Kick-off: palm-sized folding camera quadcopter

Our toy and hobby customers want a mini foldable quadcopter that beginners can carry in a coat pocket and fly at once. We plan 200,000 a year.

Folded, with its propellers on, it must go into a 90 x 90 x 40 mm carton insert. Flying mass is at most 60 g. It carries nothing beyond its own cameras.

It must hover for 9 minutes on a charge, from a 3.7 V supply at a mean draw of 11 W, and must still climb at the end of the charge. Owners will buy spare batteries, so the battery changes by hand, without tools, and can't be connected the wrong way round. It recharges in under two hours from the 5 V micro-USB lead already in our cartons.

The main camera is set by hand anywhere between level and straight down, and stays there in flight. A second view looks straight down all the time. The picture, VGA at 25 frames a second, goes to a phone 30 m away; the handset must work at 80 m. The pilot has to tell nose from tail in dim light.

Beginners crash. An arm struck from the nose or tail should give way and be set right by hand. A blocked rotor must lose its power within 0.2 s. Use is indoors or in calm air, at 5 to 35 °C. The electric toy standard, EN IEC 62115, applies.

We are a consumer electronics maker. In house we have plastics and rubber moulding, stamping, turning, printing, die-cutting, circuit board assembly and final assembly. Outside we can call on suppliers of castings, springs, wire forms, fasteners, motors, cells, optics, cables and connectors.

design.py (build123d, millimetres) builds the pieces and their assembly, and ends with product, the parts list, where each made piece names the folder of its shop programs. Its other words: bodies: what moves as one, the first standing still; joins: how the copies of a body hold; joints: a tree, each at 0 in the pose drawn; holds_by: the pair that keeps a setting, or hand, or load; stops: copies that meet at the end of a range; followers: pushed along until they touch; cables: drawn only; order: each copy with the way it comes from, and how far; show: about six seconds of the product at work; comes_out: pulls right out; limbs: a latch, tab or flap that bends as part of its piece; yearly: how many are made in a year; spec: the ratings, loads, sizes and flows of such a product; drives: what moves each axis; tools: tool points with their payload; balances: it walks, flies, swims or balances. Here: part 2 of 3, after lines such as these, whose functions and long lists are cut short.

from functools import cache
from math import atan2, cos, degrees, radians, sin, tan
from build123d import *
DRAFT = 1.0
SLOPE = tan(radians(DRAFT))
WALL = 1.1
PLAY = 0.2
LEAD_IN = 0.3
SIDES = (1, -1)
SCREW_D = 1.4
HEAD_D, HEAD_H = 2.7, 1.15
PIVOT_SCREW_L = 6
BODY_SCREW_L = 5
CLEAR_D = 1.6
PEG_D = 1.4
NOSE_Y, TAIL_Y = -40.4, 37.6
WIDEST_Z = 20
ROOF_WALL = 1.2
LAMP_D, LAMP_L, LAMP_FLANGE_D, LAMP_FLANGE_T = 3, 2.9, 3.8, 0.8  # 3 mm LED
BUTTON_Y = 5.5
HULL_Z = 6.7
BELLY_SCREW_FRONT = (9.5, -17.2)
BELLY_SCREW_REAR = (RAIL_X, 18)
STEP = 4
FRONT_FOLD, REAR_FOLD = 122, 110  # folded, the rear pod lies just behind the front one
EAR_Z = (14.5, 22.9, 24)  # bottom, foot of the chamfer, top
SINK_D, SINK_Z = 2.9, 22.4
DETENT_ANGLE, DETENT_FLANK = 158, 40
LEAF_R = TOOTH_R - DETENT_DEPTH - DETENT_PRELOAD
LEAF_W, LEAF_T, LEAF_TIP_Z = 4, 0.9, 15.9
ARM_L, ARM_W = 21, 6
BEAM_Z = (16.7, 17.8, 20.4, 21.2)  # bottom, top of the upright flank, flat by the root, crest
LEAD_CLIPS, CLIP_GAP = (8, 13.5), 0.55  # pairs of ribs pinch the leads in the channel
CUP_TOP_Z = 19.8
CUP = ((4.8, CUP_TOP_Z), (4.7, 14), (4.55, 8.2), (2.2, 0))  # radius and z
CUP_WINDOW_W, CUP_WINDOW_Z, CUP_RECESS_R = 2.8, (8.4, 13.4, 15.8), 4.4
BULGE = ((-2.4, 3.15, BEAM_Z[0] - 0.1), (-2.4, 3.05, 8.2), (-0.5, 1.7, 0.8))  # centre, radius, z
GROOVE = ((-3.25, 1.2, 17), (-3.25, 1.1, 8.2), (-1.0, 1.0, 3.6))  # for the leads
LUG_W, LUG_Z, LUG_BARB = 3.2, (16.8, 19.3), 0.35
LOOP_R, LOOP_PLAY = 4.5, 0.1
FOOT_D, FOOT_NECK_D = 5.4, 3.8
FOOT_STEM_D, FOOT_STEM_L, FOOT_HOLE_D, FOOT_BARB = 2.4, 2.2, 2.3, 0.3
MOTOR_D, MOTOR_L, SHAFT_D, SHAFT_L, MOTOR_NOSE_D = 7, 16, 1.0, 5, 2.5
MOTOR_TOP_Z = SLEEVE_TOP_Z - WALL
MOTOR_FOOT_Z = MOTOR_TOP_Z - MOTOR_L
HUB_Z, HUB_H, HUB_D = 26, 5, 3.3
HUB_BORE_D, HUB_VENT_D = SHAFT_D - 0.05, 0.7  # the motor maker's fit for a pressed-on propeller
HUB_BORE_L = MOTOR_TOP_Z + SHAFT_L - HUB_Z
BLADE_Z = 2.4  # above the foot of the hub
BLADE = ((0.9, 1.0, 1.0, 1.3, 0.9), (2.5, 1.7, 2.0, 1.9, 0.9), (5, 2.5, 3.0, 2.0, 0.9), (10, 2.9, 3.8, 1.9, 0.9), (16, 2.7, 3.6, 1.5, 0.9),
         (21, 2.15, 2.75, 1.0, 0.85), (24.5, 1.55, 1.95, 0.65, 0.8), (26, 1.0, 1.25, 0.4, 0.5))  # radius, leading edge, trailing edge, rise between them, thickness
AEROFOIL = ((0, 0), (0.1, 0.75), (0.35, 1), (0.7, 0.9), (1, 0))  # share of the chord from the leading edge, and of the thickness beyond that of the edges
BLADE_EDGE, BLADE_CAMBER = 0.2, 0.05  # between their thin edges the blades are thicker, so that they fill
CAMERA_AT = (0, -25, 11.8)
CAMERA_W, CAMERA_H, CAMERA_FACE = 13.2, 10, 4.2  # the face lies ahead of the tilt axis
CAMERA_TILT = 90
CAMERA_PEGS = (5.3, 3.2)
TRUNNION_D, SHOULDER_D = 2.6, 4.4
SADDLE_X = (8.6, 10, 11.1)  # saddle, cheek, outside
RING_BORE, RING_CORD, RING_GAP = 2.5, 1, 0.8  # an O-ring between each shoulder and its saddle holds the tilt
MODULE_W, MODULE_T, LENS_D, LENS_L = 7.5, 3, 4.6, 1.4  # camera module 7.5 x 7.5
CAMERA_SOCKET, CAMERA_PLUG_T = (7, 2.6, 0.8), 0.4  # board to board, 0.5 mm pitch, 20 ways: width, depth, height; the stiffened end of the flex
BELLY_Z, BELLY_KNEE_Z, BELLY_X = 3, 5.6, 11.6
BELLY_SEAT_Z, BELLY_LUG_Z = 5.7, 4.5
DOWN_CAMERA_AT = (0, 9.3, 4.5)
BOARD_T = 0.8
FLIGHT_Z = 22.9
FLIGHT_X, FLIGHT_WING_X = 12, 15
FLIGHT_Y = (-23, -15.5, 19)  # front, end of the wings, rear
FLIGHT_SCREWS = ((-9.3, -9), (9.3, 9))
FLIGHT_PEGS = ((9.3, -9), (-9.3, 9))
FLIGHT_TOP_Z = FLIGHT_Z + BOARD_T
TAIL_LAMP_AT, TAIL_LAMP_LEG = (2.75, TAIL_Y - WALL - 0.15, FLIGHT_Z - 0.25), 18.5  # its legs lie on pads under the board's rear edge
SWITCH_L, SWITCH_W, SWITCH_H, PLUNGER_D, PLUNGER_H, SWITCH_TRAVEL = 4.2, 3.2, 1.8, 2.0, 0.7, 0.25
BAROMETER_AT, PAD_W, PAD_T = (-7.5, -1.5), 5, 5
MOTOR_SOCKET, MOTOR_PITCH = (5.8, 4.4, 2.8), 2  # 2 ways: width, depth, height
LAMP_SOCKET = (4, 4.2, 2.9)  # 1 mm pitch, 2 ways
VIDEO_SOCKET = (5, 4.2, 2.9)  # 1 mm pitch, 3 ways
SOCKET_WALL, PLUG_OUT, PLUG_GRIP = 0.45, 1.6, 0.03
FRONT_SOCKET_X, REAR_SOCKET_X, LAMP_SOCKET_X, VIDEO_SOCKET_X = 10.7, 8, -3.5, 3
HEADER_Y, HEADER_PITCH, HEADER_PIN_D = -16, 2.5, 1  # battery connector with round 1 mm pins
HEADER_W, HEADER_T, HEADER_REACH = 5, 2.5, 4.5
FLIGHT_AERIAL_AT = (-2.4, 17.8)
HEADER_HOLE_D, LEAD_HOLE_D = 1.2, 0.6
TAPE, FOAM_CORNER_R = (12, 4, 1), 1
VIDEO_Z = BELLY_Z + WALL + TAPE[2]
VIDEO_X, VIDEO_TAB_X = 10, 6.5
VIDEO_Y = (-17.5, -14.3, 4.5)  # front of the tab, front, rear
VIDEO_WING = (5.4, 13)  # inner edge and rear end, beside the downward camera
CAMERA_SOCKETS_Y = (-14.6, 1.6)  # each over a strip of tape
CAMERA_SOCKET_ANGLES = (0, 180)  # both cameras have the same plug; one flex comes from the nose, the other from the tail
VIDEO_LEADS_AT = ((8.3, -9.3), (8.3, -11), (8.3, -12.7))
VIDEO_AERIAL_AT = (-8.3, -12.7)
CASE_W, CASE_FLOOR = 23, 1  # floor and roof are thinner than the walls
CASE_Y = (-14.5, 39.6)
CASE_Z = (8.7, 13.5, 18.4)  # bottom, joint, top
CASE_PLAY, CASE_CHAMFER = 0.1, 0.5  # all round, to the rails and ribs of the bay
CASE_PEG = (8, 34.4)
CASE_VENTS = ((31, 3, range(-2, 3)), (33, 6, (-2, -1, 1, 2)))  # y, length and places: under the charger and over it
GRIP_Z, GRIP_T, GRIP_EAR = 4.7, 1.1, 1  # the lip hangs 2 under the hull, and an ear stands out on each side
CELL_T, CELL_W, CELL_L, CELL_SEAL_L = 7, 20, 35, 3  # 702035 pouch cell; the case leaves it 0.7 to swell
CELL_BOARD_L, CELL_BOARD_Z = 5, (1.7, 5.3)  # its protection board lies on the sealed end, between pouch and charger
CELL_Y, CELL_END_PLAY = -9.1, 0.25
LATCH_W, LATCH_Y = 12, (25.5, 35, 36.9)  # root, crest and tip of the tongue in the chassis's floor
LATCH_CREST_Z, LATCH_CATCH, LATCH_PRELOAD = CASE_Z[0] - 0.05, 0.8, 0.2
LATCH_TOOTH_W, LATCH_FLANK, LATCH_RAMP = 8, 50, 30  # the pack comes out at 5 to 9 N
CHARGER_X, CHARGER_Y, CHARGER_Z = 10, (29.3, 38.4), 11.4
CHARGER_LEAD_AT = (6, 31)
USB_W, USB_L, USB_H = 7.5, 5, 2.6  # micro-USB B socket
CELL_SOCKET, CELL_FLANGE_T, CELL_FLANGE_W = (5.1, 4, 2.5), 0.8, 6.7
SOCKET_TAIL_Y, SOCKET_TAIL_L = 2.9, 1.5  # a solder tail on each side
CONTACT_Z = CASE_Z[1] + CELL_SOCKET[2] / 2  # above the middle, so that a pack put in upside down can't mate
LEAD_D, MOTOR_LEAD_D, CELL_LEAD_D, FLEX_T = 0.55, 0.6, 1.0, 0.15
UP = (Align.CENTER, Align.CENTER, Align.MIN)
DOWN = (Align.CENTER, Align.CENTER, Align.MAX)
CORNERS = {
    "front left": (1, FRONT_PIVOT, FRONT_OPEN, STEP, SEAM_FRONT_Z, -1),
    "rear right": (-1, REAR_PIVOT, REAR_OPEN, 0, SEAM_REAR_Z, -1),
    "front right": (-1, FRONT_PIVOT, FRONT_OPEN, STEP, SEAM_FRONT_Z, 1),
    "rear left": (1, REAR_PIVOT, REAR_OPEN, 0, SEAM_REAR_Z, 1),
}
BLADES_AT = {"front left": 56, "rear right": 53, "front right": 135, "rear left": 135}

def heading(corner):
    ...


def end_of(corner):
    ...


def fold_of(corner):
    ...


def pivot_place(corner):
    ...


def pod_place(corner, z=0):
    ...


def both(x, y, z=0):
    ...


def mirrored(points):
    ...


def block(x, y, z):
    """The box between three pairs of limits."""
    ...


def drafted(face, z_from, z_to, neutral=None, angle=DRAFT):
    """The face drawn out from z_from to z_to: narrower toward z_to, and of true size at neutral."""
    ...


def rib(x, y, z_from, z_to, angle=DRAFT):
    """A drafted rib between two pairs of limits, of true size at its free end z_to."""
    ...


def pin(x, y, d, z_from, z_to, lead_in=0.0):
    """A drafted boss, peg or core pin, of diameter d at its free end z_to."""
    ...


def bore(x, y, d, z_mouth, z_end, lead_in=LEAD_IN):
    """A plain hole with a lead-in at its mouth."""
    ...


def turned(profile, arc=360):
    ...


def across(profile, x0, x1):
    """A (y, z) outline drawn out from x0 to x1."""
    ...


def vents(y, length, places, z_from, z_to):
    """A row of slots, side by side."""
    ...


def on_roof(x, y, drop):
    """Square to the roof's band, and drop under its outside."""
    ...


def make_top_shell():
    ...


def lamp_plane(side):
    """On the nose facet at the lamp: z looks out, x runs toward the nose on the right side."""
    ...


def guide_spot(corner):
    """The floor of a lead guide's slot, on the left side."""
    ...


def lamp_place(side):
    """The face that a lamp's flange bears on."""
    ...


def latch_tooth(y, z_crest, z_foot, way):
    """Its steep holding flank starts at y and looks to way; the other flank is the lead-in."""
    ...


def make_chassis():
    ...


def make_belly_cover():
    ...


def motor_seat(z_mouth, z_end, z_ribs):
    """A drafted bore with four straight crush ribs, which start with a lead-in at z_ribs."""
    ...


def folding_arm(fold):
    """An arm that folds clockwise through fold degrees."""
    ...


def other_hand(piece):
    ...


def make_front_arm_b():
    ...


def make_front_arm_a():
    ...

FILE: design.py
def make_rear_arm_b():
    return folding_arm(REAR_FOLD)


def make_rear_arm_a():
    return other_hand(make_rear_arm_b())


def leaning(rows):
    """A round body through circles (centre x, radius, z)."""
    return Solid.make_loft([Wire.make_circle(r, Plane((x, 0, z), x_dir=(1, 0, 0))) for x, r, z in rows], ruled=True)


def cup_window(reach=8):
    """A cooling window on +x with the shallow recess above it."""
    low, high, top = CUP_WINDOW_Z
    with BuildPart() as window:
        with BuildSketch(Plane.XZ):
            Polygon((2.6, low + 0.5), (3.4, low + 0.3), (4.6, low - 1.2), (reach, low - 1.2), (reach, top), (CUP_RECESS_R, top), (CUP_RECESS_R, high), (2.6, high), align=None)
        extrude(amount=CUP_WINDOW_W / 2, both=True)
    return window.part


CUP_WINDOWS = (0, 90, -90)


def make_motor_cup():
    seat_z = MOTOR_FOOT_Z - PLAY
    with BuildPart() as cup:
        with BuildSketch(Plane.XZ):
            Polygon((0, 0), *reversed(CUP), (0, CUP_TOP_Z), align=None)
        revolve(axis=Axis.Z)
        fillet(cup.edges().sort_by(Axis.Z)[0], 0.4)
        add(leaning(BULGE))
        add(block((CUP_RECESS_R, 8), (-ARM_W, ARM_W), (CUP_WINDOW_Z[2], CUP_TOP_Z)), mode=Mode.SUBTRACT)  # flat under the snap loop
        with BuildSketch(Plane.XZ):  # lug, ramped on top
            Polygon((MOTOR_D / 2, LUG_Z[0]), (LOOP_R + LUG_BARB, LUG_Z[0]), (LOOP_R + LUG_BARB, LUG_Z[0] + 0.6), (CUP_RECESS_R, LUG_Z[1]), (MOTOR_D / 2, LUG_Z[1]), align=None)
        extrude(amount=LUG_W / 2, both=True)
        # motor seat, lead room and foot hole
        add(motor_seat(CUP_TOP_Z, seat_z, BULGE[0][2]), mode=Mode.SUBTRACT)
        add(turned([(0, seat_z), (MOTOR_D / 2 - 0.35, seat_z), (MOTOR_D / 2 - 0.4, seat_z - 1), (FOOT_HOLE_D / 2 + 0.5, FOOT_STEM_L), (0, FOOT_STEM_L)]), mode=Mode.SUBTRACT)
        add(bore(0, 0, FOOT_HOLE_D, 0, FOOT_STEM_L + 1, 0.2), mode=Mode.SUBTRACT)
        add(leaning(GROOVE), mode=Mode.SUBTRACT)
        add(block((-8, 0), (-ARM_W / 2 - 0.05, ARM_W / 2 + 0.05), (BULGE[0][2], CUP_TOP_Z + 1)), mode=Mode.SUBTRACT)  # slot for the arm
        for angle in CUP_WINDOWS:
            add(cup_window(), rotation=(0, 0, angle), mode=Mode.SUBTRACT)
    return cup.part


FOOT_WIDEST_Z = 1.6


def make_foot():
    neck, stem, barb_z = FOOT_NECK_D / 2, FOOT_STEM_D / 2, STEP + FOOT_STEM_L
    with BuildPart() as foot:
        with BuildSketch(Plane.XZ):
            with BuildLine():
                ThreePointArc((1.2, 0), (FOOT_D / 2, FOOT_WIDEST_Z), (neck, STEP - 0.9))
                Polyline((neck, STEP - 0.9), (neck - 0.05, STEP), (stem, STEP), (stem, barb_z), (stem + FOOT_BARB, barb_z + 0.05),
                         (stem + FOOT_BARB, barb_z + 0.3), (stem - 0.4, barb_z + 1.2), (0, barb_z + 1.2), (0, 0), (1.2, 0))
            make_face()
        revolve(axis=Axis.Z)
    return foot.part


def blade_line(row, face=0):
    """A blade's section from its trailing to its leading edge, as (y, z): the upper face (1), the lower (-1) or the camber line (0)."""
    _, lead, trail, rise, thickness = row
    chord = lead + trail
    return [(lead - s * chord, BLADE_Z + rise * (0.5 - s) + 4 * s * (1 - s) * BLADE_CAMBER * chord + face * (BLADE_EDGE + full * (thickness - BLADE_EDGE)) / 2)
            for s, full in reversed(AEROFOIL)]


def make_propeller_b():
    """Turns anticlockwise seen from above; about 26 mm of pitch."""
    with BuildPart() as propeller:
        for row in BLADE:
            upper, lower = blade_line(row, 1), blade_line(row, -1)
            with BuildSketch(Plane.YZ.offset(row[0])):
                with BuildLine():
                    Spline(*upper)
                    Line(upper[-1], lower[-1])
                    Spline(*reversed(lower))
                    Line(lower[0], upper[0])
                make_face()
        loft()
        add(propeller.part.rotate(Axis.Z, 180))
        with BuildSketch(Plane.XZ) as hub:
            Polygon((0, 0), (HUB_D / 2 - 0.15, 0), (HUB_D / 2, BLADE_Z), (HUB_D / 2 - 0.05, HUB_H), (0, HUB_H), align=None)
            fillet(hub.vertices().group_by(Axis.Y)[-1].sort_by(Axis.X)[-1], 0.6)
        revolve(axis=Axis.Z)
        add(bore(0, 0, HUB_BORE_D, 0, HUB_BORE_L, 0.2), mode=Mode.SUBTRACT)  # pressed on the 1 mm shaft until that meets the step
        with Locations((0, 0, HUB_H)):
            Hole(HUB_VENT_D / 2)
    return propeller.part


def make_propeller_a():
    return other_hand(make_propeller_b())


# The camera's pieces look along +z, with the tilt axis on x.
CAMERA_PLACE = Location(CAMERA_AT, (90, 0, 0))


def make_camera_front():
    with BuildPart() as front:
        with BuildSketch():
            RectangleRounded(CAMERA_W, CAMERA_H, 0.4)
        extrude(amount=CAMERA_FACE, taper=0.6)
        with BuildSketch(Plane.XY.offset(CAMERA_FACE)):  # locates the bezel
            Rectangle(CAMERA_W - 2 * WALL - PLAY, CAMERA_H - 2 * WALL - PLAY)
        extrude(amount=0.3, taper=20)
        # trunnions
        shoulder, tip, r = SADDLE_X[0] - RING_GAP, SADDLE_X[1] - 0.3, TRUNNION_D / 2
        trunnion = turned([(0, CAMERA_W / 2 - 0.3), (SHOULDER_D / 2, CAMERA_W / 2 - 0.3), (SHOULDER_D / 2, shoulder), (r, shoulder), (r, tip - 0.15), (r - 0.15, tip), (0, tip)])
        add([Rot(0, side * 90, 0) * trunnion for side in SIDES])
        add(block((-CAMERA_W / 2 - 0.1, CAMERA_W / 2 + 0.1), (-CAMERA_H, CAMERA_H), (-CAMERA_H, 0)), mode=Mode.SUBTRACT)  # room for the back
        half = MODULE_W / 2 + 0.05
        add(rib((-half, half), (-half, half), -1, CAMERA_FACE - WALL), mode=Mode.SUBTRACT)
        add(bore(0, 0, LENS_D + PLAY, CAMERA_FACE + 0.3, 0), mode=Mode.SUBTRACT)
        for x, y in camera_pegs():
            add(bore(x, y, PEG_D + 0.1, 0, CAMERA_FACE - WALL, 0.15), mode=Mode.SUBTRACT)
    return front.part


def camera_pegs():
    return [(a * CAMERA_PEGS[0], b * CAMERA_PEGS[1]) for a in SIDES for b in SIDES]


def make_camera_back():
    r = CAMERA_H / 2 - 0.1
    with BuildPart() as back:
        with BuildSketch(Plane.YZ):
            Circle(r)
        extrude(amount=CAMERA_W / 2 + 1, both=True)
        add(rib((-CAMERA_W / 2 + 0.1, CAMERA_W / 2 - 0.1), (-r - 1, r + 1), 0, -r - 1), mode=Mode.INTERSECT)
        with BuildSketch(Plane.YZ):
            Circle(r - WALL)
        room = extrude(amount=CAMERA_W / 2, both=True, mode=Mode.PRIVATE)
        add(room & rib((-CAMERA_W / 2 + WALL + 0.1, CAMERA_W / 2 - WALL - 0.1), (-r, r), 0, -r), mode=Mode.SUBTRACT)
        for x, y in camera_pegs():
            add(pin(x, y, 2.1, -r, 0) & room)
            with Locations((x, y, 0)):
                add(turned([(0, 0), (PEG_D / 2, 0), (PEG_D / 2, 2.2), (PEG_D / 2 - 0.2, 2.4), (0, 2.4)]))
        half = CAMERA_SOCKET[0] / 2 + PLAY
        add(block((-half, half), (-1.6, 0.6), (-r - 1, -2)), mode=Mode.SUBTRACT)  # way for the flex, which its plug passes
    return back.part


def make_camera_bezel():
    with BuildPart() as bezel:
        with BuildSketch():
            RectangleRounded(CAMERA_W, CAMERA_H, 0.4)
        extrude(amount=WALL, taper=DRAFT)
        half_w, half_h = CAMERA_W / 2 - WALL, CAMERA_H / 2 - WALL
        add(rib((-half_w, half_w), (-half_h, half_h), WALL, 0), mode=Mode.SUBTRACT)
    return bezel.part


def make_friction_ring():
    with BuildPart() as ring:
        Torus((RING_BORE + RING_CORD) / 2, RING_CORD / 2)
    return ring.part


def make_camera_module():
    with BuildPart() as module:
        Box(MODULE_W, MODULE_W, MODULE_T, align=DOWN)
        Cylinder(LENS_D / 2, LENS_L, align=UP)
        chamfer(module.edges().group_by(Axis.Z)[-1], 0.2)
        with Locations((0, 0, LENS_L)):
            Cone(0.8, 1.5, 0.5, align=DOWN, mode=Mode.SUBTRACT)
    return module.part


def make_down_camera():
    """The same module, on a shorter flex."""
    return make_camera_module()


def case_form(z_to, wall=0.0):
    """Half of the battery case, from the joint to z_to, or the room in it."""
    way = 1 if z_to > CASE_Z[1] else -1
    with BuildSketch() as outline:
        with Locations((0, sum(CASE_Y) / 2)):
            RectangleRounded(CASE_W - 2 * wall, CASE_Y[1] - CASE_Y[0] - 2 * wall, 1.3 - wall)
    return drafted(outline.face(), CASE_Z[1], z_to - way * CASE_FLOOR * wall / WALL)


def case_openings():
    """For the power socket in front and the micro-USB socket behind."""
    w, _, h = CELL_SOCKET
    usb_z = CHARGER_Z + BOARD_T
    return [block((-w / 2 - 0.05, w / 2 + 0.05), (CASE_Y[0] - 1, CASE_Y[0] + 2), (CASE_Z[1], CONTACT_Z + h / 2 + 0.05)),
            block((-USB_W / 2 - PLAY, USB_W / 2 + PLAY), (CASE_Y[1] - 2, CASE_Y[1] + 1), (usb_z - PLAY, usb_z + USB_H + PLAY))]


BULKHEAD_Y = CELL_Y - CELL_END_PLAY - WALL
PARTITION_Y = CELL_Y + CELL_L - CELL_SEAL_L + CELL_BOARD_L + CELL_END_PLAY


def case_half(z_to):
    """What tray and lid share: the shell with its grip ears, a bulkhead that takes the socket's push, and a partition between cell and charger."""
    way, joint = (1 if z_to > CASE_Z[1] else -1), CASE_Z[1]
    root, half = z_to - way * CASE_FLOOR / 2, CASE_W / 2 - WALL / 2
    with BuildPart() as shell:
        add(case_form(z_to))
        chamfer(shell.edges().group_by(Axis.Z)[-1 if way > 0 else 0], CASE_CHAMFER)
        for side in SIDES:
            add(rib((side * (CASE_W / 2 - 1.2), side * (CASE_W / 2 + GRIP_EAR)), (CASE_Y[1] - 0.4 - GRIP_T, CASE_Y[1] - 0.4), joint, z_to - way * (CASE_CHAMFER + 0.1)))
        add(case_form(z_to, WALL), mode=Mode.SUBTRACT)
        add(case_openings(), mode=Mode.SUBTRACT)
        add(rib((-CELL_FLANGE_W, CELL_FLANGE_W), (BULKHEAD_Y, BULKHEAD_Y + WALL), root, joint, DRAFT / 2))
        add(rib((-half, half), (PARTITION_Y, PARTITION_Y + WALL), root - way * 0.3, joint, DRAFT / 2))
        add(vents(*CASE_VENTS[way > 0], z_to, z_to - way * CASE_FLOOR), mode=Mode.SUBTRACT)
    return shell.part


def socket_rib(z_from, z_to):
    """The power socket lies between two of these."""
    return rib((-WALL / 2, WALL / 2), (CASE_Y[0] + WALL / 2, BULKHEAD_Y + WALL / 2), z_from, z_to, DRAFT / 2)


def make_battery_tray():
    (bottom, joint, _), (x, y), front = CASE_Z, CASE_PEG, CASE_Y[0] + WALL
    floor, stop_y = bottom + CASE_FLOOR / 2, TAIL_Y - (WIDEST_Z + GRIP_Z - 2 * (HULL_Z + WALL)) * SLOPE
    with BuildPart() as tray:
        add(case_half(bottom))
        add(rib((-CASE_W / 2 + 1.5, CASE_W / 2 - 1.5), (stop_y, stop_y + GRIP_T), floor, GRIP_Z))  # grip, and the stop against the tail
        # the tooth that the chassis's latch catches, drawn into it by its preload
        add(latch_tooth(LATCH_Y[1] - (LATCH_CATCH - LATCH_PRELOAD) / tan(radians(LATCH_FLANK)), LATCH_CREST_Z - LATCH_CATCH, bottom, 1))
        add(socket_rib(floor, joint))
        # two lips locate the socket and the lid's front, two pegs the charger and the lid's rear
        lip = [(front - 0.3, floor), (front - 0.3, joint), (front + 0.05, joint), (front + 0.07, joint + 0.9), (front + 0.35, joint + 1.2), (front + 0.9, joint + 1.2), (front + 1, floor)]
        for side in SIDES:
            add(across(lip, side * (CELL_FLANGE_W / 2 + 0.1), side * (CELL_FLANGE_W / 2 + 2.1)))
            add(pin(side * x, y, 2.2, floor, CHARGER_Z))
            add(pin(side * x, y, PEG_D, CHARGER_Z, joint + 1.6, LEAD_IN))
    return tray.part


def make_battery_lid():
    (_, joint, top), (x, y), low = CASE_Z, CASE_PEG, CHARGER_Z + BOARD_T
    ceiling = top - CASE_FLOOR / 2
    with BuildPart() as lid:
        add(case_half(top))
        add(socket_rib(ceiling, joint + CELL_SOCKET[2] + 0.05))
        for side in SIDES:
            add(pin(side * x, y, 3.3, ceiling, low))
            add(bore(side * x, y, PEG_D + 0.1, low, top - CASE_FLOOR, 0.2), mode=Mode.SUBTRACT)
            lead_x = side * CHARGER_LEAD_AT[0]  # the charging leads pass the partition here
            add(rib((lead_x - 0.6, lead_x + 0.6), (PARTITION_Y - 1, PARTITION_Y + 2), joint, top - 1.4), mode=Mode.SUBTRACT)
    return lid.part


FLIGHT_OUTLINE = mirrored([(FLIGHT_WING_X, FLIGHT_Y[0]), (FLIGHT_WING_X, FLIGHT_Y[1]), (FLIGHT_X, FLIGHT_Y[1] + FLIGHT_WING_X - FLIGHT_X), (FLIGHT_X, FLIGHT_Y[2])])
VIDEO_OUTLINE = [(VIDEO_X, VIDEO_WING[1]), VIDEO_WING, (VIDEO_WING[0], VIDEO_Y[2]), (-VIDEO_X, VIDEO_Y[2]),
                 *mirrored([(-VIDEO_X, VIDEO_Y[1]), (-VIDEO_TAB_X, VIDEO_Y[1]), (-VIDEO_TAB_X, VIDEO_Y[0])])]
CHARGER_OUTLINE = mirrored([(CHARGER_X, CHARGER_Y[0]), (CHARGER_X, CHARGER_Y[1])])
CHARGER_HOLES = [(side * CASE_PEG[0], CASE_PEG[1]) for side in SIDES]
HEADER_PINS = [(side * HEADER_PITCH / 2, HEADER_Y) for side in SIDES]
BOARD_CORNER_R = 0.6


def bare_board(outline, holes=(), leads=(), pins=()):
    with BuildPart() as board:
        with BuildSketch() as sketch:
            Polygon(*outline, align=None)
            fillet(sketch.vertices(), BOARD_CORNER_R)
            for points, d in ((holes, CLEAR_D), (leads, LEAD_HOLE_D), (pins, HEADER_HOLE_D)):
                if points:
                    with Locations(*points):
                        Circle(d / 2, mode=Mode.SUBTRACT)
        extrude(amount=BOARD_T)
    return board.part


def make_flight_board():
    return bare_board(FLIGHT_OUTLINE, FLIGHT_SCREWS + FLIGHT_PEGS, [FLIGHT_AERIAL_AT], HEADER_PINS)


def make_video_board():
    return bare_board(VIDEO_OUTLINE, leads=[*VIDEO_LEADS_AT, VIDEO_AERIAL_AT])


def make_charger_board():
    return bare_board(CHARGER_OUTLINE, CHARGER_HOLES, both(*CHARGER_LEAD_AT))


def foam(length, width, thickness):
    with BuildPart() as pad:
        with BuildSketch():
            RectangleRounded(length, width, FOAM_CORNER_R)
        extrude(amount=thickness)
    return pad.part


def make_barometer_pad():
    """Stuck into the top shell, and drawn at its free height: its bare, open-cell underside gives 0.5 on the barometer, whose port breathes through it."""
    return foam(PAD_W, PAD_W, PAD_T)


def make_board_tape():
    return foam(*TAPE)


def make_motor_can():
    with BuildPart() as can:
        Cylinder(MOTOR_D / 2, MOTOR_L, align=DOWN)
        fillet(can.edges().group_by(Axis.Z)[-1], 0.4)
        Cylinder(MOTOR_NOSE_D / 2, 0.5, align=UP)
        with Locations((0, 0, -MOTOR_L)):  # the end cap lies inside the rim
            Cylinder(MOTOR_D / 2 - 0.5, 0.8, mode=Mode.SUBTRACT)
        with Locations((0, 0, 0.5)):
            Hole(SHAFT_D / 2 + 0.03, MOTOR_L - 1.5)
    return can.part


def make_motor_shaft():
    with BuildPart() as shaft:
        with Locations((0, 0, SHAFT_L)):
            Cylinder(SHAFT_D / 2, SHAFT_L + MOTOR_L - 3, align=DOWN)
        chamfer(shaft.edges().group_by(Axis.Z)[-1], 0.1)
    return shaft.part


def tapping_screw(length):
    with BuildPart() as screw:
        Cylinder(HEAD_D / 2, HEAD_H, align=UP)
        fillet(screw.edges().group_by(Axis.Z)[-1], 0.5)
        add(turned([(0, 0), (SCREW_D / 2, 0), (SCREW_D / 2, 1.1 - length), (0.15, -length), (0, -length)]))
        with BuildSketch(Plane.XY.offset(HEAD_H)):
            Rectangle(1.5, 0.35)
            Rectangle(0.35, 1.5)
        extrude(amount=-0.6, mode=Mode.SUBTRACT)
    return screw.part


def make_pivot_screw():
    return tapping_screw(PIVOT_SCREW_L)


def make_body_screw():
    return tapping_screw(BODY_SCREW_L)


def make_lamp(leg=1.2):
    with BuildPart() as lamp:
        Cylinder(LAMP_D / 2, LAMP_L, align=UP)
        fillet(lamp.edges().group_by(Axis.Z)[-1], LAMP_D / 2 - 0.2)
        Cylinder(LAMP_FLANGE_D / 2, LAMP_FLANGE_T, align=DOWN)
        with Locations(*both(1.1, 0, -LAMP_FLANGE_T)):
            Box(0.5, 0.5, leg, align=DOWN)
    return lamp.part


def make_tail_lamp():
    """Its long legs reach forward to the flight board."""
    return make_lamp(TAIL_LAMP_LEG)


def make_switch_body():
    with BuildPart() as body:
        Box(SWITCH_L, SWITCH_W, SWITCH_H, align=UP)
        with Locations((0, 0, SWITCH_H)):
            Hole(PLUNGER_D / 2 + 0.05, 0.8 + SWITCH_TRAVEL)
    return body.part


def make_switch_plunger():
    with BuildPart() as plunger:
        with Locations((0, 0, SWITCH_H - 0.8)):
            Cylinder(PLUNGER_D / 2, PLUNGER_H + 0.8, align=UP)
    return plunger.part


def socket(size):
    """A side-entry socket with a keyway; its mouth lies at y = 0 and looks to -y."""
    w, deep, h = size
    with BuildPart() as shroud:
        Box(w, deep, h, align=(Align.CENTER, Align.MIN, Align.MIN))
        add(plug(size, 0), mode=Mode.SUBTRACT)
    return shroud.part


def plug(size, grip=PLUG_GRIP):
    w, deep, h = size
    half = w / 2 - SOCKET_WALL + grip / 2
    with BuildPart() as housing:
        add(block((-half, half), (-PLUG_OUT, deep - 1.2), (SOCKET_WALL - grip / 2, h - SOCKET_WALL + grip / 2)))
        add(block((-w / 2, w / 2), (-PLUG_OUT, 0.6 - PLUG_OUT), (SOCKET_WALL, h - SOCKET_WALL)))
        add(block((-0.4, 0.4), (-PLUG_OUT, 1.5), (h - SOCKET_WALL, h)))
    return housing.part


def make_motor_socket():
    return socket(MOTOR_SOCKET)


def make_motor_plug():
    return plug(MOTOR_SOCKET)


def make_lamp_socket():
    return socket(LAMP_SOCKET)


def make_lamp_plug():
    return plug(LAMP_SOCKET)


def make_video_socket():
    return socket(VIDEO_SOCKET)


def make_video_plug():
    return plug(VIDEO_SOCKET)


def camera_plug_nose(grip):
    """What enters the socket; a key stands off centre."""
    w, deep, h = CAMERA_SOCKET
    x, y = w / 2 - SOCKET_WALL + grip / 2, deep / 2 - SOCKET_WALL + grip / 2
    return block((-x, x), (-y, y), (PLAY, h)) + block((x - 1.2, x - 0.4), (0, deep / 2), (PLAY, h))


def make_camera_socket():
    with BuildPart() as housing:
        Box(*CAMERA_SOCKET, align=UP)
        add(camera_plug_nose(0), mode=Mode.SUBTRACT)
    return housing.part


def make_camera_plug():
    w, deep, h = CAMERA_SOCKET
    with BuildPart() as end:
        add(camera_plug_nose(PLUG_GRIP))
        with Locations((0, 0, h)):
            Box(w, deep + 0.8, CAMERA_PLUG_T, align=UP)
    return end.part


def make_battery_header():
    """Hangs from z = 0, with its two pins pointing to +y."""
    drop = FLIGHT_Z - CONTACT_Z
    with BuildPart() as header:
        Box(HEADER_W, HEADER_T, drop + HEADER_T / 2, align=DOWN)
        with Locations(*both(HEADER_PITCH / 2, 0, 0)):
            Cylinder(HEADER_PIN_D / 2, BOARD_T + 0.8, align=UP)
        with Locations(*both(HEADER_PITCH / 2, 0, -drop)):
            Cylinder(HEADER_PIN_D / 2, HEADER_REACH, rotation=(-90, 0, 0), align=UP)
        chamfer(header.edges().group_by(Axis.Y)[-1], LEAD_IN)
    return header.part


def make_battery_socket():
    w, deep, h = CELL_SOCKET
    with BuildPart() as housing:
        Box(w, deep, h, align=(Align.CENTER, Align.MIN, Align.CENTER))
        with Locations((0, WALL + 0.05, 0)):
            Box(CELL_FLANGE_W, CELL_FLANGE_T, h, align=(Align.CENTER, Align.MIN, Align.CENTER))
        with Locations((0, SOCKET_TAIL_Y, 0)):
            Cylinder(HEADER_PIN_D / 2, w + 2 * SOCKET_TAIL_L, rotation=(0, 90, 0))
        with Locations(*both(HEADER_PITCH / 2, 0, 0)):
            add(bore(0, 0, HEADER_PIN_D + 0.04, 0, deep - 0.5, 0.4), rotation=(-90, 0, 0), mode=Mode.SUBTRACT)
    return housing.part


def make_usb_socket():
    """Micro-USB B; its mouth lies at y = 0 and looks to +y."""
    with BuildPart() as shell:
        with BuildSketch(Plane.XZ):
            Polygon(*mirrored([(USB_W / 2, 0), (USB_W / 2, USB_H - 1), (USB_W / 2 - 0.9, USB_H)]), align=None)
        extrude(amount=USB_L)
        with BuildSketch(Plane.XZ):
            Polygon(*mirrored([(3.45, 0.35), (3.45, USB_H - 1.1), (2.7, USB_H - 0.35)]), align=None)
            with Locations((0, 0.9)):
                Rectangle(5, 0.6, mode=Mode.SUBTRACT)
        extrude(amount=3.5, mode=Mode.SUBTRACT)
    return shell.part


def make_cell():
    with BuildPart() as cell:
        add(block((-CELL_W / 2, CELL_W / 2), (0, CELL_L - CELL_SEAL_L), (0, CELL_T)))
        fillet(cell.edges().filter_by(Axis.Y), 0.3 * CELL_T)
        add(block((0.5 - CELL_W / 2, CELL_W / 2 - 0.5), (CELL_L - CELL_SEAL_L, CELL_L), (CELL_BOARD_Z[0] - 0.5, CELL_BOARD_Z[0])))
    return cell.part


def make_cell_protection():
    start = CELL_L - CELL_SEAL_L
    with BuildPart() as board:
        add(block((1 - CELL_W / 2, CELL_W / 2 - 1), (start, start + CELL_BOARD_L), CELL_BOARD_Z))
        fillet(board.faces().sort_by(Axis.Y)[-1].edges(), 0.5)
    return board.part


# Places
HERE = Location()
A_CORNERS, B_CORNERS = list(CORNERS)[:2], list(CORNERS)[2:]
FRONT_CORNERS, REAR_CORNERS = ([c for c in CORNERS if c.startswith(end)] for end in ("front", "rear"))
SWITCH_PLACE = Pos(0, BUTTON_Y, FLIGHT_TOP_Z)
TAIL_LAMP_PLACE = Location(TAIL_LAMP_AT, (-90, 0, 0))
LAMP_SOCKET_PLACE = Pos(LAMP_SOCKET_X, FLIGHT_Y[0], FLIGHT_TOP_Z)
VIDEO_SOCKET_PLACE = Pos(VIDEO_SOCKET_X, FLIGHT_Y[0], FLIGHT_TOP_Z)
CAMERA_SOCKET_PLACES = [Location((0, y, VIDEO_Z + BOARD_T), (0, 0, angle)) for y, angle in zip(CAMERA_SOCKETS_Y, CAMERA_SOCKET_ANGLES)]
CELL_PLACE = Pos(0, CELL_Y, CASE_Z[0] + CASE_FLOOR)
USB_PLACE = Pos(0, CASE_Y[1] - 0.4, CHARGER_Z + BOARD_T)
BODY_SCREW_PLACES = [*(Pos(x, y, FLIGHT_TOP_Z) for x, y in FLIGHT_SCREWS),
                     *(Location(at, (180, 0, 0)) for at in both(*BELLY_SCREW_FRONT, BELLY_SEAT_Z) + both(*BELLY_SCREW_REAR, BELLY_LUG_Z - WALL))]


def motor_socket_place(corner):
    side = CORNERS[corner][0]
    if corner in FRONT_CORNERS:
        return Pos(side * FRONT_SOCKET_X, FLIGHT_Y[0], FLIGHT_TOP_Z)
    return Location((side * REAR_SOCKET_X, FLIGHT_Y[2], FLIGHT_TOP_Z), (0, 0, 180))


def propeller_place(corner):
    return pod_place(corner, HUB_Z) * Rot(0, 0, BLADES_AT[corner] - heading(corner))


if __name__ == "__main__":
    cup, foot, ring = make_motor_cup(), make_foot(), make_friction_ring()
    propeller_a, propeller_b, can, shaft = make_propeller_a(), make_propeller_b(), make_motor_can(), make_motor_shaft()
    pivot_screw, body_screw, lamp, tape = make_pivot_screw(), make_body_screw(), make_lamp(), make_board_tape()
    motor_socket, motor_plug, camera_socket, camera_plug = make_motor_socket(), make_motor_plug(), make_camera_socket(), make_camera_plug()
    assembly = Compound(children=[
        HERE * make_chassis(),  # Chassis-1

        HERE * make_top_shell(),  # Top shell-1
        HERE * make_belly_cover(),  # Belly cover-1
        pivot_place("front left") * make_front_arm_a(),  # Front arm A-1
        pivot_place("front right") * make_front_arm_b(),  # Front arm B-1
        pivot_place("rear right") * make_rear_arm_a(),  # Rear arm A-1
        pivot_place("rear left") * make_rear_arm_b(),  # Rear arm B-1
        *[pod_place(c) * cup for c in CORNERS],  # Motor cup
        *[pod_place(c, -STEP) * foot for c in FRONT_CORNERS],  # Foot
        *[pod_place(c, MOTOR_TOP_Z) * can for c in CORNERS],  # Motor can
        *[pod_place(c, MOTOR_TOP_Z) * shaft for c in CORNERS],  # Motor shaft
        *[propeller_place(c) * propeller_a for c in A_CORNERS],  # Propeller A
        *[propeller_place(c) * propeller_b for c in B_CORNERS],  # Propeller B
        *[pivot_place(c) * Pos(0, 0, SINK_Z) * pivot_screw for c in CORNERS],  # Pivot screw
        *[place * body_screw for place in BODY_SCREW_PLACES],  # Body screw
        *[lamp_place(side) * lamp for side in SIDES],  # Lamp
        TAIL_LAMP_PLACE * make_tail_lamp(),  # Tail lamp-1
        Pos(0, 0, FLIGHT_Z) * make_flight_board(),  # Flight board-1
        on_roof(*BAROMETER_AT, ROOF_WALL) * Pos(0, 0, -PAD_T) * make_barometer_pad(),  # Barometer pad-1
        SWITCH_PLACE * make_switch_body(),  # Switch body-1
        SWITCH_PLACE * make_switch_plunger(),  # Switch plunger-1
        *[motor_socket_place(c) * motor_socket for c in CORNERS],  # Motor socket
        *[motor_socket_place(c) * motor_plug for c in CORNERS],  # Motor plug
        LAMP_SOCKET_PLACE * make_lamp_socket(),  # Lamp socket-1
        LAMP_SOCKET_PLACE * make_lamp_plug(),  # Lamp plug-1
        VIDEO_SOCKET_PLACE * make_video_socket(),  # Video socket-1
        VIDEO_SOCKET_PLACE * make_video_plug(),  # Video plug-1
        Pos(0, HEADER_Y, FLIGHT_Z) * make_battery_header(),  # Battery header-1
        *[Pos(0, y, BELLY_Z + WALL) * tape for y in CAMERA_SOCKETS_Y],  # Board tape
        Pos(0, 0, VIDEO_Z) * make_video_board(),  # Video board-1
        *[place * camera_socket for place in CAMERA_SOCKET_PLACES],  # Camera socket
        *[place * camera_plug for place in CAMERA_SOCKET_PLACES],  # Camera plug
        CAMERA_PLACE * make_camera_front(),  # Camera front-1
        CAMERA_PLACE * make_camera_back(),  # Camera back-1
        CAMERA_PLACE * Pos(0, 0, CAMERA_FACE) * make_camera_bezel(),  # Camera bezel-1
        *[CAMERA_PLACE * Location(at, (0, 90, 0)) * ring for at in both(SADDLE_X[0] - RING_GAP / 2, 0)],  # Friction ring
        CAMERA_PLACE * Pos(0, 0, CAMERA_FACE - WALL) * make_camera_module(),  # Camera module-1
        Location(DOWN_CAMERA_AT, (180, 0, 0)) * make_down_camera(),  # Down camera-1
        HERE * make_battery_tray(),  # Battery tray-1
        HERE * make_battery_lid(),  # Battery lid-1
        CELL_PLACE * make_cell(),  # Cell-1
        CELL_PLACE * make_cell_protection(),  # Cell protection-1
        Pos(0, CASE_Y[0], CONTACT_Z) * make_battery_socket(),  # Battery socket-1
        Pos(0, 0, CHARGER_Z) * make_charger_board(),  # Charger board-1
        USB_PLACE * make_usb_socket(),  # USB socket-1
    ])


NUMBER = {corner: k + 1 for k, corner in enumerate(CORNERS)}
ARM = {c: f"{end_of(c).capitalize()} arm {'AB'[k // 2]}-1" for k, c in enumerate(CORNERS)}
PROPELLER = {c: f"Propeller {'AB'[k // 2]}-{k % 2 + 1}" for k, c in enumerate(CORNERS)}
FOOT = {c: f"Foot-{k + 1}" for k, c in enumerate(FRONT_CORNERS)}
MOTOR = "coreless motor 7 x 16, shaft 1, 3.7 V, 46000 rpm"
SWITCH = "tactile switch 4.2 x 3.2 x 2.5, surface mount, 1.6 N"
CAMERA = "camera module OV2640 with JPEG coder, 7.5 x 7.5, 3.3, 2.8 and 1.2 V, with lens and a 20-way flex"
CELL = "lithium polymer pouch cell 702035, 3.7 V, 450 mAh, 25 C, with 22 AWG leads and a protection board with its own thermistor cut-out"
GREY, BLACK = "#dfe3ea plastic", "#1b1b1f plastic"
PROP_FOLDED = {"front": 0, "rear": 17}  # the blades lie this far off the arm, so that they pass the shell
PROP_NUDGE = 9  # and the rear ones turn on by this, to lie beside the folded front pods


def spot(place, *point):
    return [round(v, 3) for v in (place * Pos(*point)).position]


def lead(d, colour, *runs):
    """A wire through runs of (body, points)."""
    stops = [(body, Vector(*p)) for body, points in runs for p in points]
    steps = [(b[1] - a[1]).normalized() for a, b in zip(stops, stops[1:])]
    ways = [steps[0], *((a + b).normalized() for a, b in zip(steps, steps[1:])), steps[-1]]
    return {"d": d, "finish": colour, "through": [[body, [round(v, 3) for v in p], [round(v, 3) for v in way]] for (body, p), way in zip(stops, ways)]}


def motor_lead(corner, pole, colour):
    """From the motor's base, up the cup's groove, through the clips under the arm, round the neck, through the guide and into its plug."""
    side, *_, lift, _, hand = CORNERS[corner]
    base, v, z = MOTOR_FOOT_Z, 0.32 * pole, 18.2 - 0.32 * pole
    pod = [(0, 1.4 * pole, base + 0.4), (0, 1.4 * pole, base), (-0.6, 1.2 * pole, base - 1.4), (-1.9, 0.7 * pole, base - 1.9), (-3.2, 0.4 * pole, base - 1.25),
           (-3.9, v, base), (-3.9, v, base + 1.5), (-3.9, v, 14.5), (-3.9, v, 16.3), (-4.5, v, z - 0.4), (-6, 0, z)]
    beam = [(ARM_L + u, w, h) for u, w, h in pod] + [(LEAD_CLIPS[1], 0, z), (LEAD_CLIPS[0], 0, z), (6.3, 0, z), (4.3, -0.3, z), (3.3, -1, z), (2.6, -2.2, z)]
    gx, gy, gz = guide_spot(corner)
    high = gz + 0.7 - 0.32 * pole
    neck = [(1.5, -3.05, z + 0.05), (0, -3.35, (z + high - lift) / 2), (-1.9, -2.9, high - lift)]
    on_arm, in_ear = ([spot(pivot_place(corner), u, hand * w, h) for u, w, h in points] for points in (beam, neck))
    plug_z = FLIGHT_TOP_Z + MOTOR_SOCKET[2] / 2
    if corner in FRONT_CORNERS:
        x, y = FRONT_SOCKET_X + MOTOR_PITCH / 2 * pole, FLIGHT_Y[0] - PLUG_OUT
        inside = [(gx - 2.2, gy - 1.1, high), (gx - 2.7, gy - 3.4, high + 0.2), (x + 1.4 - 0.6 * pole, y - 4.4 + 0.6 * pole, plug_z - 1.6), (x, y - 2.6 + 0.3 * pole, plug_z - 0.1), (x, y - 0.8, plug_z), (x, y, plug_z)]
    else:
        x, y = REAR_SOCKET_X + MOTOR_PITCH / 2 * pole, FLIGHT_Y[2] + PLUG_OUT
        inside = [(gx - 2.2, gy + 0.7, high + 0.7), (x + 2.6 - 0.6 * pole, y + 5.6 - 0.4 * pole, plug_z - 3), (x + 0.4, y + 3.8, plug_z - 0.6), (x, y + 1.2, plug_z), (x, y, plug_z)]
    guide = [(gx + WALL, gy, high), (gx - WALL / 2, gy, high)]
    return lead(MOTOR_LEAD_D, colour, (f"{corner} arm", on_arm), ("frame", in_ear + [(side * a, b, c) for a, b, c in guide + inside]))


def lamp_lead(side, pole, colour):
    """Pole 1 is the anode; it goes to the socket's way 1, toward -x."""
    back = -LAMP_FLANGE_T - 1.2
    x, y, z = LAMP_SOCKET_X - 0.5 * pole, FLIGHT_Y[0] - PLUG_OUT, FLIGHT_TOP_Z + LAMP_SOCKET[2] / 2 + 0.3 * side
    legs = [spot(lamp_place(side), -1.1 * pole, 0, back - out) for out in (0, 0.6)]
    ex, ey, ez = legs[-1]
    if side > 0:
        between = [(ex - 2.4, ey + 1.1, ez), (2, -30.2 + 0.5 * pole, 25.8), (x + 1.6, y - 3.8, z + 0.4)]
    else:
        between = [(x - 1, y - 3.6, z + 0.7)]
    return lead(LEAD_D, colour, ("frame", [*legs, *between, (x, y - 1, z), (x, y, z)]))


def video_lead(k, colour):
    x, y, z = VIDEO_SOCKET_X + k - 1, FLIGHT_Y[0] - PLUG_OUT, FLIGHT_TOP_Z + VIDEO_SOCKET[2] / 2
    low, (px, py), top = FLIGHT_Z - 1.6, VIDEO_LEADS_AT[k], VIDEO_Z + BOARD_T
    turn = [(x, y, z), (x, y - 0.5, z), (x, y - 1.9, z - 0.6), (x, y - 2.45, (z + low) / 2), (x, y - 1.9, low + 0.6), (x, y - 0.5, low), (x + 0.5, y + 3, low)]
    down = [(x + 1.8, -19.2, low), (x + 2.3, -17.6, low - 0.7), (x + 2.5, -16.9, low - 2.4), (x + 2.5, -16.9, 12), (x + 2.5, -16.4, 9), (x + 2.7, -14.6, 7.5)]
    return lead(LEAD_D, colour, ("frame", [*turn, *down, ((x + 2.7 + px) / 2 + 0.3, (py - 14.6) / 2 + 0.2, 7), (px, py, top)]))


CELL_BOARD_Y, CELL_BOARD_TOP_Z = CELL_Y + CELL_L - CELL_SEAL_L, CASE_Z[0] + CASE_FLOOR + CELL_BOARD_Z[1]


def cell_lead(pole, colour):
    """From the socket's tail, round the bulkhead and along the pouch's rounded edge to the protection board."""
    tail_x, tail_y = CELL_SOCKET[0] / 2 + SOCKET_TAIL_L, CASE_Y[0] + SOCKET_TAIL_Y
    x, z, r = CELL_W / 2 - 0.25, CASE_Z[2] - CASE_FLOOR - 0.6, 3 * CELL_LEAD_D
    points = [(tail_x, tail_y, CONTACT_Z), (x - r - 1, tail_y - 0.2, CONTACT_Z + 0.3), (x - 0.3 * r, tail_y + 0.2 * r, z - 0.6), (x, tail_y + r, z), (x, CELL_Y + 4, z),
              (x, CELL_BOARD_Y - 3, z), (x, CELL_BOARD_Y - 0.5, z), (x - 0.6, CELL_BOARD_Y + 2, z - 0.6), (x - 1.7, CELL_BOARD_Y + 3.6, CELL_BOARD_TOP_Z)]
    return lead(CELL_LEAD_D, colour, ("battery", [(pole * a, b, c) for a, b, c in points]))


def charge_lead(pole, colour):
    """From the protection board, through the notch in the partition, down to the charger."""
    (x, y), z = CHARGER_LEAD_AT, CASE_Z[2] - 2.1
    points = [(x - 2, CELL_BOARD_Y + 1, CELL_BOARD_TOP_Z), (x - 0.6, CELL_BOARD_Y + 3, z - 0.3), (x, PARTITION_Y - 0.6, z), (x, PARTITION_Y + WALL, z),
              (x, y - 0.4, z - 0.8), (x, y, z - 2.4), (x, y, CHARGER_Z + BOARD_T)]
    return lead(LEAD_D, colour, ("battery", [(pole * a, b, c) for a, b, c in points]))


# Supply, all from the 3.7 V 450 mAh cell (11 A at most) through its protection board, the battery socket and the header (12 A):
#   VBAT, 2.9 A in hover and 5.7 A at full throttle: four motors, each on a low-side MOSFET (5.7 A) with a 2 A flywheel diode and a shunt, by two leads and a 4 A plug
#   VBAT, 30 mA: three lamps on a fifth MOSFET, the two in the eyes by four leads and a 1 mm plug, the tail lamp soldered to the board
#   3.0 V, 40 mA, from the flight board's regulator: controller, inertial sensor, barometer, radio and its wire aerial
#   3.3 V, 190 mA and 450 mA at the peak, from the flight board's buck-boost converter, which holds it down to 2.5 V at the cell:
#     video board with its WiFi processor and wire aerial, by three leads (supply, ground, serial data) and a 1 mm plug
#   2.8 V and 1.2 V on the video board: both cameras, each by its flex and a 20-way plug
#   5 V USB, 290 mA: charger board in the battery, by two leads to the cell
#   The power button is an input of the controller; a long press takes the drive off all four gates, which pull-downs then hold off.
#   On a full cell a stalled motor draws 3.6 A, and all four together 11 A. The controller reads each shunt at every pulse,
#   and cuts the motors when one stays over 2 A for 0.1 s, or when the craft strikes or overturns.
MOTOR_COLOURS = {-1: ("red pvc", "blue pvc"), 1: ("white pvc", "black pvc")}
FLEX_Z, FLEX_OUT = VIDEO_Z + BOARD_T + CAMERA_SOCKET[2] + FLEX_T, CAMERA_SOCKET[1] / 2 + 0.4
FLEX_LOOP = ((-19.7, 11.9), (-19.4, 13.5), (-19.3, 15.9), (-18.45, 16.8), (-17.6, 15.9), (-17.7, 12), (-18, 8.8), (-17.5, FLEX_Z + 0.4))  # slack for the whole tilt
DOWN_FLEX_Y = DOWN_CAMERA_AT[1] - MODULE_W / 2
CABLES = [
    *(motor_lead(c, pole, colour) for c in CORNERS for pole, colour in zip(SIDES, MOTOR_COLOURS[CORNERS[c][5]])),
    *(lamp_lead(side, pole, colour) for side in SIDES for pole, colour in zip(SIDES, ("red pvc", "black pvc"))),
    *(video_lead(k, colour) for k, colour in enumerate(("red pvc", "black pvc", "yellow pvc"))),
    *(wire(pole, colour) for wire in (cell_lead, charge_lead) for pole, colour in zip(SIDES, ("red pvc", "black pvc"))),
    lead(FLEX_T, "amber plastic", ("camera", [spot(CAMERA_PLACE, 0, -0.5, z) for z in (CAMERA_FACE - WALL - MODULE_T, -2, -4.4)]),
         ("frame", [(0, y, z) for y, z in (*FLEX_LOOP, (CAMERA_SOCKETS_Y[0] - FLEX_OUT, FLEX_Z))])),
    lead(FLEX_T, "amber plastic", ("frame", [(0, DOWN_FLEX_Y, DOWN_CAMERA_AT[2] + MODULE_T - FLEX_T), (0, DOWN_FLEX_Y - 0.9, FLEX_Z + 0.8), (0, CAMERA_SOCKETS_Y[1] + FLEX_OUT, FLEX_Z)])),
    lead(LEAD_D, "white pvc", ("frame", [(*FLIGHT_AERIAL_AT, FLIGHT_TOP_Z), (-2.3, 19.4, 25.5), (-2, 23, 25.6), (-2, 27.5, 25), (-3.6, 30.8, 24.3), (-8, 31.5, 23.6), (-12, 31.3, 23), (-14.2, 29.5, 22.4)])),
    lead(LEAD_D, "white pvc", ("frame", [(*VIDEO_AERIAL_AT, VIDEO_Z + BOARD_T), (-8.6, -11, 7.4), (-9, -7, 7.9), (-9.3, 3, 7.9), (-8.8, 10, 7.3), (-7.5, 12.9, 7.2), (-3, 13.8, 7.2)])),
]


def detent_limb(corner):
    place, root_z = pivot_place(corner) * Rot(0, 0, CORNERS[corner][5] * DETENT_ANGLE), EAR_Z[1] - 0.4
    corners = [spot(place, r, v, z) for r in (LEAF_R - 0.1, LEAF_R + LEAF_T + 0.1) for v in (-LEAF_W / 2 - 0.1, LEAF_W / 2 + 0.1) for z in (LEAF_TIP_Z - 0.1, root_z)]
    return {"name": f"{corner} detent", "of": "Top shell-1", "box": [[pick(values) for values in zip(*corners)] for pick in (min, max)],
            "at": spot(place, LEAF_R + LEAF_T / 2, 0, EAR_Z[1]), "axis": spot(Rot(*place.orientation), 0, -1, 0), "range": [0, 4]}


def fold_joint(corner):
    hand = CORNERS[corner][5]
    blades = (heading(corner) + hand * PROP_FOLDED[end_of(corner)] - BLADES_AT[corner] + 90) % 180 - 90
    return {"name": f"{corner} fold", "type": "hinge", "on": "frame", "moves": f"{corner} arm", "at": spot(pivot_place(corner), 0, 0, BEAM_Z[1]), "axis": [0, 0, -hand],
            "range": [0, fold_of(corner)], "after": {f"{corner} rotor": hand * blades}, "holds_by": [ARM[corner], f"{corner} detent"]}


def arm_steps(corner):
    n = NUMBER[corner]
    return [{"put": [ARM[corner]]}, {"put": [f"Motor can-{n}", f"Motor shaft-{n}"], "from": [0, 0, -1], "travel": 20}, {"put": [f"Motor cup-{n}"], "from": [0, 0, -1], "travel": 15},
            *([{"put": [FOOT[corner]], "from": [0, 0, -1], "travel": 6}] if corner in FOOT else [])]


def copies(name, *numbers):
    return [f"{name}-{n}" for n in numbers]


def moulded(folder, finish=GREY, material="ABS"):
    return {"folder": folder, "material": material, "finish": finish}


def connector(name, grams, finish="white plastic"):
    return {"bought": name, "material": "nylon, tinned brass", "finish": finish, "grams": grams}


ABOVE, BELOW = [0, 0, 1], [0, 0, -1]
STOWED = {name: angle for c in CORNERS for name, angle in fold_joint(c)["after"].items()}

product = {
    "name": "Mini folding camera quadcopter",
    "yearly": 200000,
    "balances": True,
    "pieces": {
        "Top shell": moulded("top_shell"),
        "Chassis": moulded("chassis"),
        "Belly cover": moulded("belly_cover"),
        "Front arm A": moulded("front_arm_a"),
        "Front arm B": moulded("front_arm_b"),
        "Rear arm A": moulded("rear_arm_a"),
        "Rear arm B": moulded("rear_arm_b"),
        "Motor cup": moulded("motor_cup"),
        "Foot": moulded("foot", "black rubber", "TPE"),
        "Propeller A": moulded("propeller_a", "#2e2c33 plastic", "PP"),
        "Propeller B": moulded("propeller_b", "#2e2c33 plastic", "PP"),
        "Camera front": moulded("camera_front", BLACK),
        "Camera back": moulded("camera_back", BLACK),
        "Camera bezel": moulded("camera_bezel"),
        "Battery tray": moulded("battery_tray"),
        "Battery lid": moulded("battery_lid"),
        "Flight board": {"folder": "flight_board", "material": "FR4", "finish": "green plastic"},
        "Video board": {"folder": "video_board", "material": "FR4", "finish": "green plastic"},
        "Charger board": {"folder": "charger_board", "material": "FR4", "finish": "green plastic"},
        "Barometer pad": {"folder": "barometer_pad", "material": "foam", "finish": "black foam"},
        "Board tape": {"folder": "board_tape", "material": "foam", "finish": "white foam"},
        "Motor can": {"bought": MOTOR, "material": "steel, nickel plated", "finish": "nickel", "grams": 2.7},
        "Motor shaft": {"bought": MOTOR, "material": "stainless steel", "finish": "steel", "grams": 0.15},
        "Pivot screw": {"bought": f"TAPPING {SCREW_D}x{PIVOT_SCREW_L}", "finish": "nickel"},
        "Body screw": {"bought": f"TAPPING {SCREW_D}x{BODY_SCREW_L}", "finish": "nickel"},
        "Friction ring": {"bought": f"ORING {RING_BORE}x{RING_CORD}", "material": "silicone rubber, 50 Shore A", "finish": "black rubber"},
        "Lamp": {"bought": "LED 3 mm, low dome, white, 3 V 20 mA, on leads", "material": "epoxy", "finish": "clear", "grams": 0.1},
        "Tail lamp": {"bought": "LED 3 mm, low dome, red, 2 V 20 mA, legs cut to 18.5", "material": "epoxy", "finish": "red plastic", "grams": 0.15},
        "Camera module": {"bought": f"{CAMERA}, 28 long", "material": "plastic, glass", "finish": "black plastic", "grams": 0.35},
        "Down camera": {"bought": f"{CAMERA}, 6 long", "material": "plastic, glass", "finish": "black plastic", "grams": 0.35},
        "Camera socket": connector("board-to-board socket, 0.5 mm pitch, 20 ways, 0.3 A", 0.03, "black plastic"),
        "Camera plug": connector("board-to-board plug, 0.5 mm pitch, 20 ways, keyed, 0.3 A, on the stiffened end of a flex", 0.04, "amber plastic"),
        "Switch body": {"bought": SWITCH, "material": "nylon, steel", "finish": "steel", "grams": 0.05},
        "Switch plunger": {"bought": SWITCH, "material": "nylon", "finish": "black plastic", "grams": 0.01},
        "Motor socket": connector("wire-to-board socket, 2 mm pitch, 2 ways, side entry, low, 4 A", 0.1),
        "Motor plug": connector("wire-to-board plug, 2 mm pitch, 2 ways, keyed, 4 A", 0.05),
        "Lamp socket": connector("wire-to-board socket, 1 mm pitch, 2 ways, side entry, 1 A", 0.05),
        "Lamp plug": connector("wire-to-board plug, 1 mm pitch, 2 ways, keyed, 1 A", 0.03),
        "Video socket": connector("wire-to-board socket, 1 mm pitch, 3 ways, side entry, 1 A", 0.06),
        "Video plug": connector("wire-to-board plug, 1 mm pitch, 3 ways, keyed, 1 A", 0.04),
        "Battery header": connector("battery plug with two round 1 mm pins, 2.5 mm pitch, right angle, raised, 12 A", 0.25, "black plastic"),
        "Battery socket": connector("battery socket for two round 1 mm pins, 2.5 mm pitch, 12 A", 0.12, "black plastic"),
        "USB socket": {"bought": "micro-USB B socket, surface mount, 5 V 1 A", "material": "stainless steel, nylon", "finish": "steel", "grams": 0.2},
        "Cell": {"bought": CELL, "material": "foil pouch, lithium polymer", "finish": "silver foil", "grams": 10},
        "Cell protection": {"bought": CELL, "material": "circuit board under polyimide tape", "finish": "yellow tape", "grams": 0.5},
    },
    "bodies": {
        "frame": ["Chassis-1"],
        **{f"{c} arm": [ARM[c], f"Motor cup-{n}", f"Motor can-{n}", *([FOOT[c]] if c in FOOT else [])] for c, n in NUMBER.items()},
        **{f"{c} propeller": [PROPELLER[c], f"Motor shaft-{n}"] for c, n in NUMBER.items()},
        "camera": ["Camera front-1", "Camera back-1", "Camera bezel-1", "Camera module-1", *copies("Friction ring", 1, 2)],
        "battery": ["Battery tray-1", "Battery lid-1", "Cell-1", "Cell protection-1", "Battery socket-1", "Charger board-1", "USB socket-1"],
        "plunger": ["Switch plunger-1"],
    },
    "joins": [
        *([f"Motor can-{n}", ARM[c], "press"] for c, n in NUMBER.items()),
        *([f"Motor cup-{n}", f"Motor can-{n}", "press"] for n in NUMBER.values()),
        *([f"Motor cup-{n}", ARM[c], "snap"] for c, n in NUMBER.items()),
        *([FOOT[c], f"Motor cup-{NUMBER[c]}", "snap"] for c in FOOT),
        *([PROPELLER[c], f"Motor shaft-{n}", "press"] for c, n in NUMBER.items()),
        *([name, "Chassis-1", "glue"] for name in copies("Lamp", 1, 2)),
        *([name, "Flight board-1", "solder"] for name in (*copies("Motor socket", 1, 2, 3, 4), "Lamp socket-1", "Video socket-1", "Switch body-1", "Battery header-1", "Tail lamp-1")),
        *([f"Motor plug-{n}", f"Motor socket-{n}", "press"] for n in NUMBER.values()),
        ["Lamp plug-1", "Lamp socket-1", "press"],
        ["Video plug-1", "Video socket-1", "press"],
        *([f"Camera plug-{n}", f"Camera socket-{n}", "press"] for n in (1, 2)),
        *([name, "Video board-1", "solder"] for name in copies("Camera socket", 1, 2)),
        ["Barometer pad-1", "Top shell-1", "glue"],
        *([name, other, "glue"] for name in copies("Board tape", 1, 2) for other in ("Belly cover-1", "Video board-1")),
        ["Down camera-1", "Belly cover-1", "glue"],
        ["Camera module-1", "Camera front-1", "glue"],
        ["Camera back-1", "Camera front-1", "glue"],
        ["Camera bezel-1", "Camera front-1", "glue"],
        ["Cell-1", "Battery tray-1", "glue"],  # by double-sided film
        ["Cell protection-1", "Cell-1", "solder"],  # the cell's maker spot-welds its tabs to the board
        ["USB socket-1", "Charger board-1", "solder"],
        ["Battery lid-1", "Battery tray-1", "glue"],
    ],
    "joints": [
        *(fold_joint(c) for c in CORNERS),
        *({"name": f"{c} rotor", "type": "hinge", "on": f"{c} arm", "moves": f"{c} propeller", "at": spot(pod_place(c), 0, 0, MOTOR_TOP_Z), "axis": [0, 0, CORNERS[c][5]]} for c in CORNERS),
        {"name": "camera tilt", "type": "hinge", "on": "frame", "moves": "camera", "at": CAMERA_AT, "axis": [1, 0, 0], "range": [0, CAMERA_TILT], "holds_by": ["Friction ring-1", "Chassis-1"]},
        {"name": "battery slide", "type": "slide", "on": "frame", "moves": "battery", "at": [0, 0, CASE_Z[1]], "axis": [0, 1, 0], "range": [0, CASE_Y[1] - CASE_Y[0]], "comes_out": True,
         "holds_by": ["Battery tray-1", "battery latch"]},
        {"name": "switch", "type": "slide", "on": "frame", "moves": "plunger", "at": spot(SWITCH_PLACE, 0, 0, SWITCH_H), "axis": BELOW, "range": [0, SWITCH_TRAVEL]},
    ],
    "limbs": [
        *(detent_limb(c) for c in CORNERS),
        {"name": "battery latch", "of": "Chassis-1", "box": [[-LATCH_W / 2 - 0.3, LATCH_Y[0] + 0.2, HULL_Z - 0.1], [LATCH_W / 2 + 0.3, LATCH_Y[2] + 0.3, LATCH_CREST_Z + 0.1]],
         "at": [0, LATCH_Y[0], HULL_Z + WALL / 2], "axis": [-1, 0, 0], "range": [0, 6]},
    ],
    "followers": [
        *({"joint": f"{c} detent", "between": [f"{c} detent", ARM[c]], "toward": -1} for c in CORNERS),
        {"joint": "battery latch", "between": ["battery latch", "Battery tray-1"], "toward": -1},
    ],
    "stops": [
        *({"joint": f"{c} fold", "at": at, "between": [ARM[c], "Chassis-1"]} for c in CORNERS for at in (0, fold_of(c))),
        *({"joint": "camera tilt", "at": at, "between": ["Camera front-1", "Chassis-1"]} for at in (0, CAMERA_TILT)),
        {"joint": "battery slide", "at": 0, "between": ["Battery tray-1", "Chassis-1"]},
    ],
    # Direct drive: 0.75 mN m per ampere, 1 ohm, 46000 rpm free. Behind the pack's 0.1 ohm each propeller lifts 20 g at 27000 rpm and 1.35 A on a full cell,
    # 17 g at 3.7 V and 16 g at 3.5 V: 1.6, 1.4 and 1.3 times its share of the weight. The craft hovers at 21000 rpm on 2.9 A, for about 9 minutes.
    "drives": [{"joint": f"{c} rotor", "by": [f"Motor can-{n}", f"Motor shaft-{n}"], "rated": 0.001, "peak": 0.0027, "speed": 46000 * 6} for c, n in NUMBER.items()],
    "tools": [{"on": "Camera front-1", "at": spot(CAMERA_PLACE, 0, 0, CAMERA_FACE), "payload_kg": 0}],
    "cables": CABLES,
    "order": [
        {"put": ["Chassis-1"]},
        *({"put": [f"Lamp-{k + 1}"], "path": [[round(-4 * v, 3) for v in lamp_plane(side).z_dir], [0, 0, 10]]} for k, side in enumerate(SIDES)),
        {"group": "front camera", "steps": [
            {"put": ["Camera front-1"]},
            {"put": ["Camera module-1"], "from": [0, 1, 0], "travel": 8},
            {"put": ["Camera back-1"], "from": [0, 1, 0], "travel": 8},
            {"put": ["Camera bezel-1"], "from": [0, -1, 0], "travel": 4},
            *({"put": [f"Friction ring-{k + 1}"], "from": [side, 0, 0], "travel": 4} for k, side in enumerate(SIDES))]},
        {"group": "video unit", "steps": [
            {"put": ["Video board-1"]},
            {"put": copies("Camera socket", 1, 2), "from": ABOVE, "travel": 5}]},
        # both cameras are seated and plugged in on the open belly cover
        {"group": "belly", "steps": [
            {"put": ["Belly cover-1"]},
            {"put": copies("Board tape", 1, 2), "from": ABOVE, "travel": 12},
            {"put": ["@video unit"], "from": ABOVE, "travel": 12},
            {"put": ["Down camera-1", "Camera plug-2"], "from": ABOVE, "travel": 12},
            {"put": ["@front camera"], "from": ABOVE, "travel": 12},
            {"put": ["Camera plug-1"], "from": ABOVE, "travel": 12}]},
        # the video plug is drawn up through the window of the open deck before the cover closes
        {"put": ["@belly"], "from": BELOW, "travel": 15},
        {"put": copies("Body screw", 3, 4, 5, 6), "from": BELOW, "travel": 10},
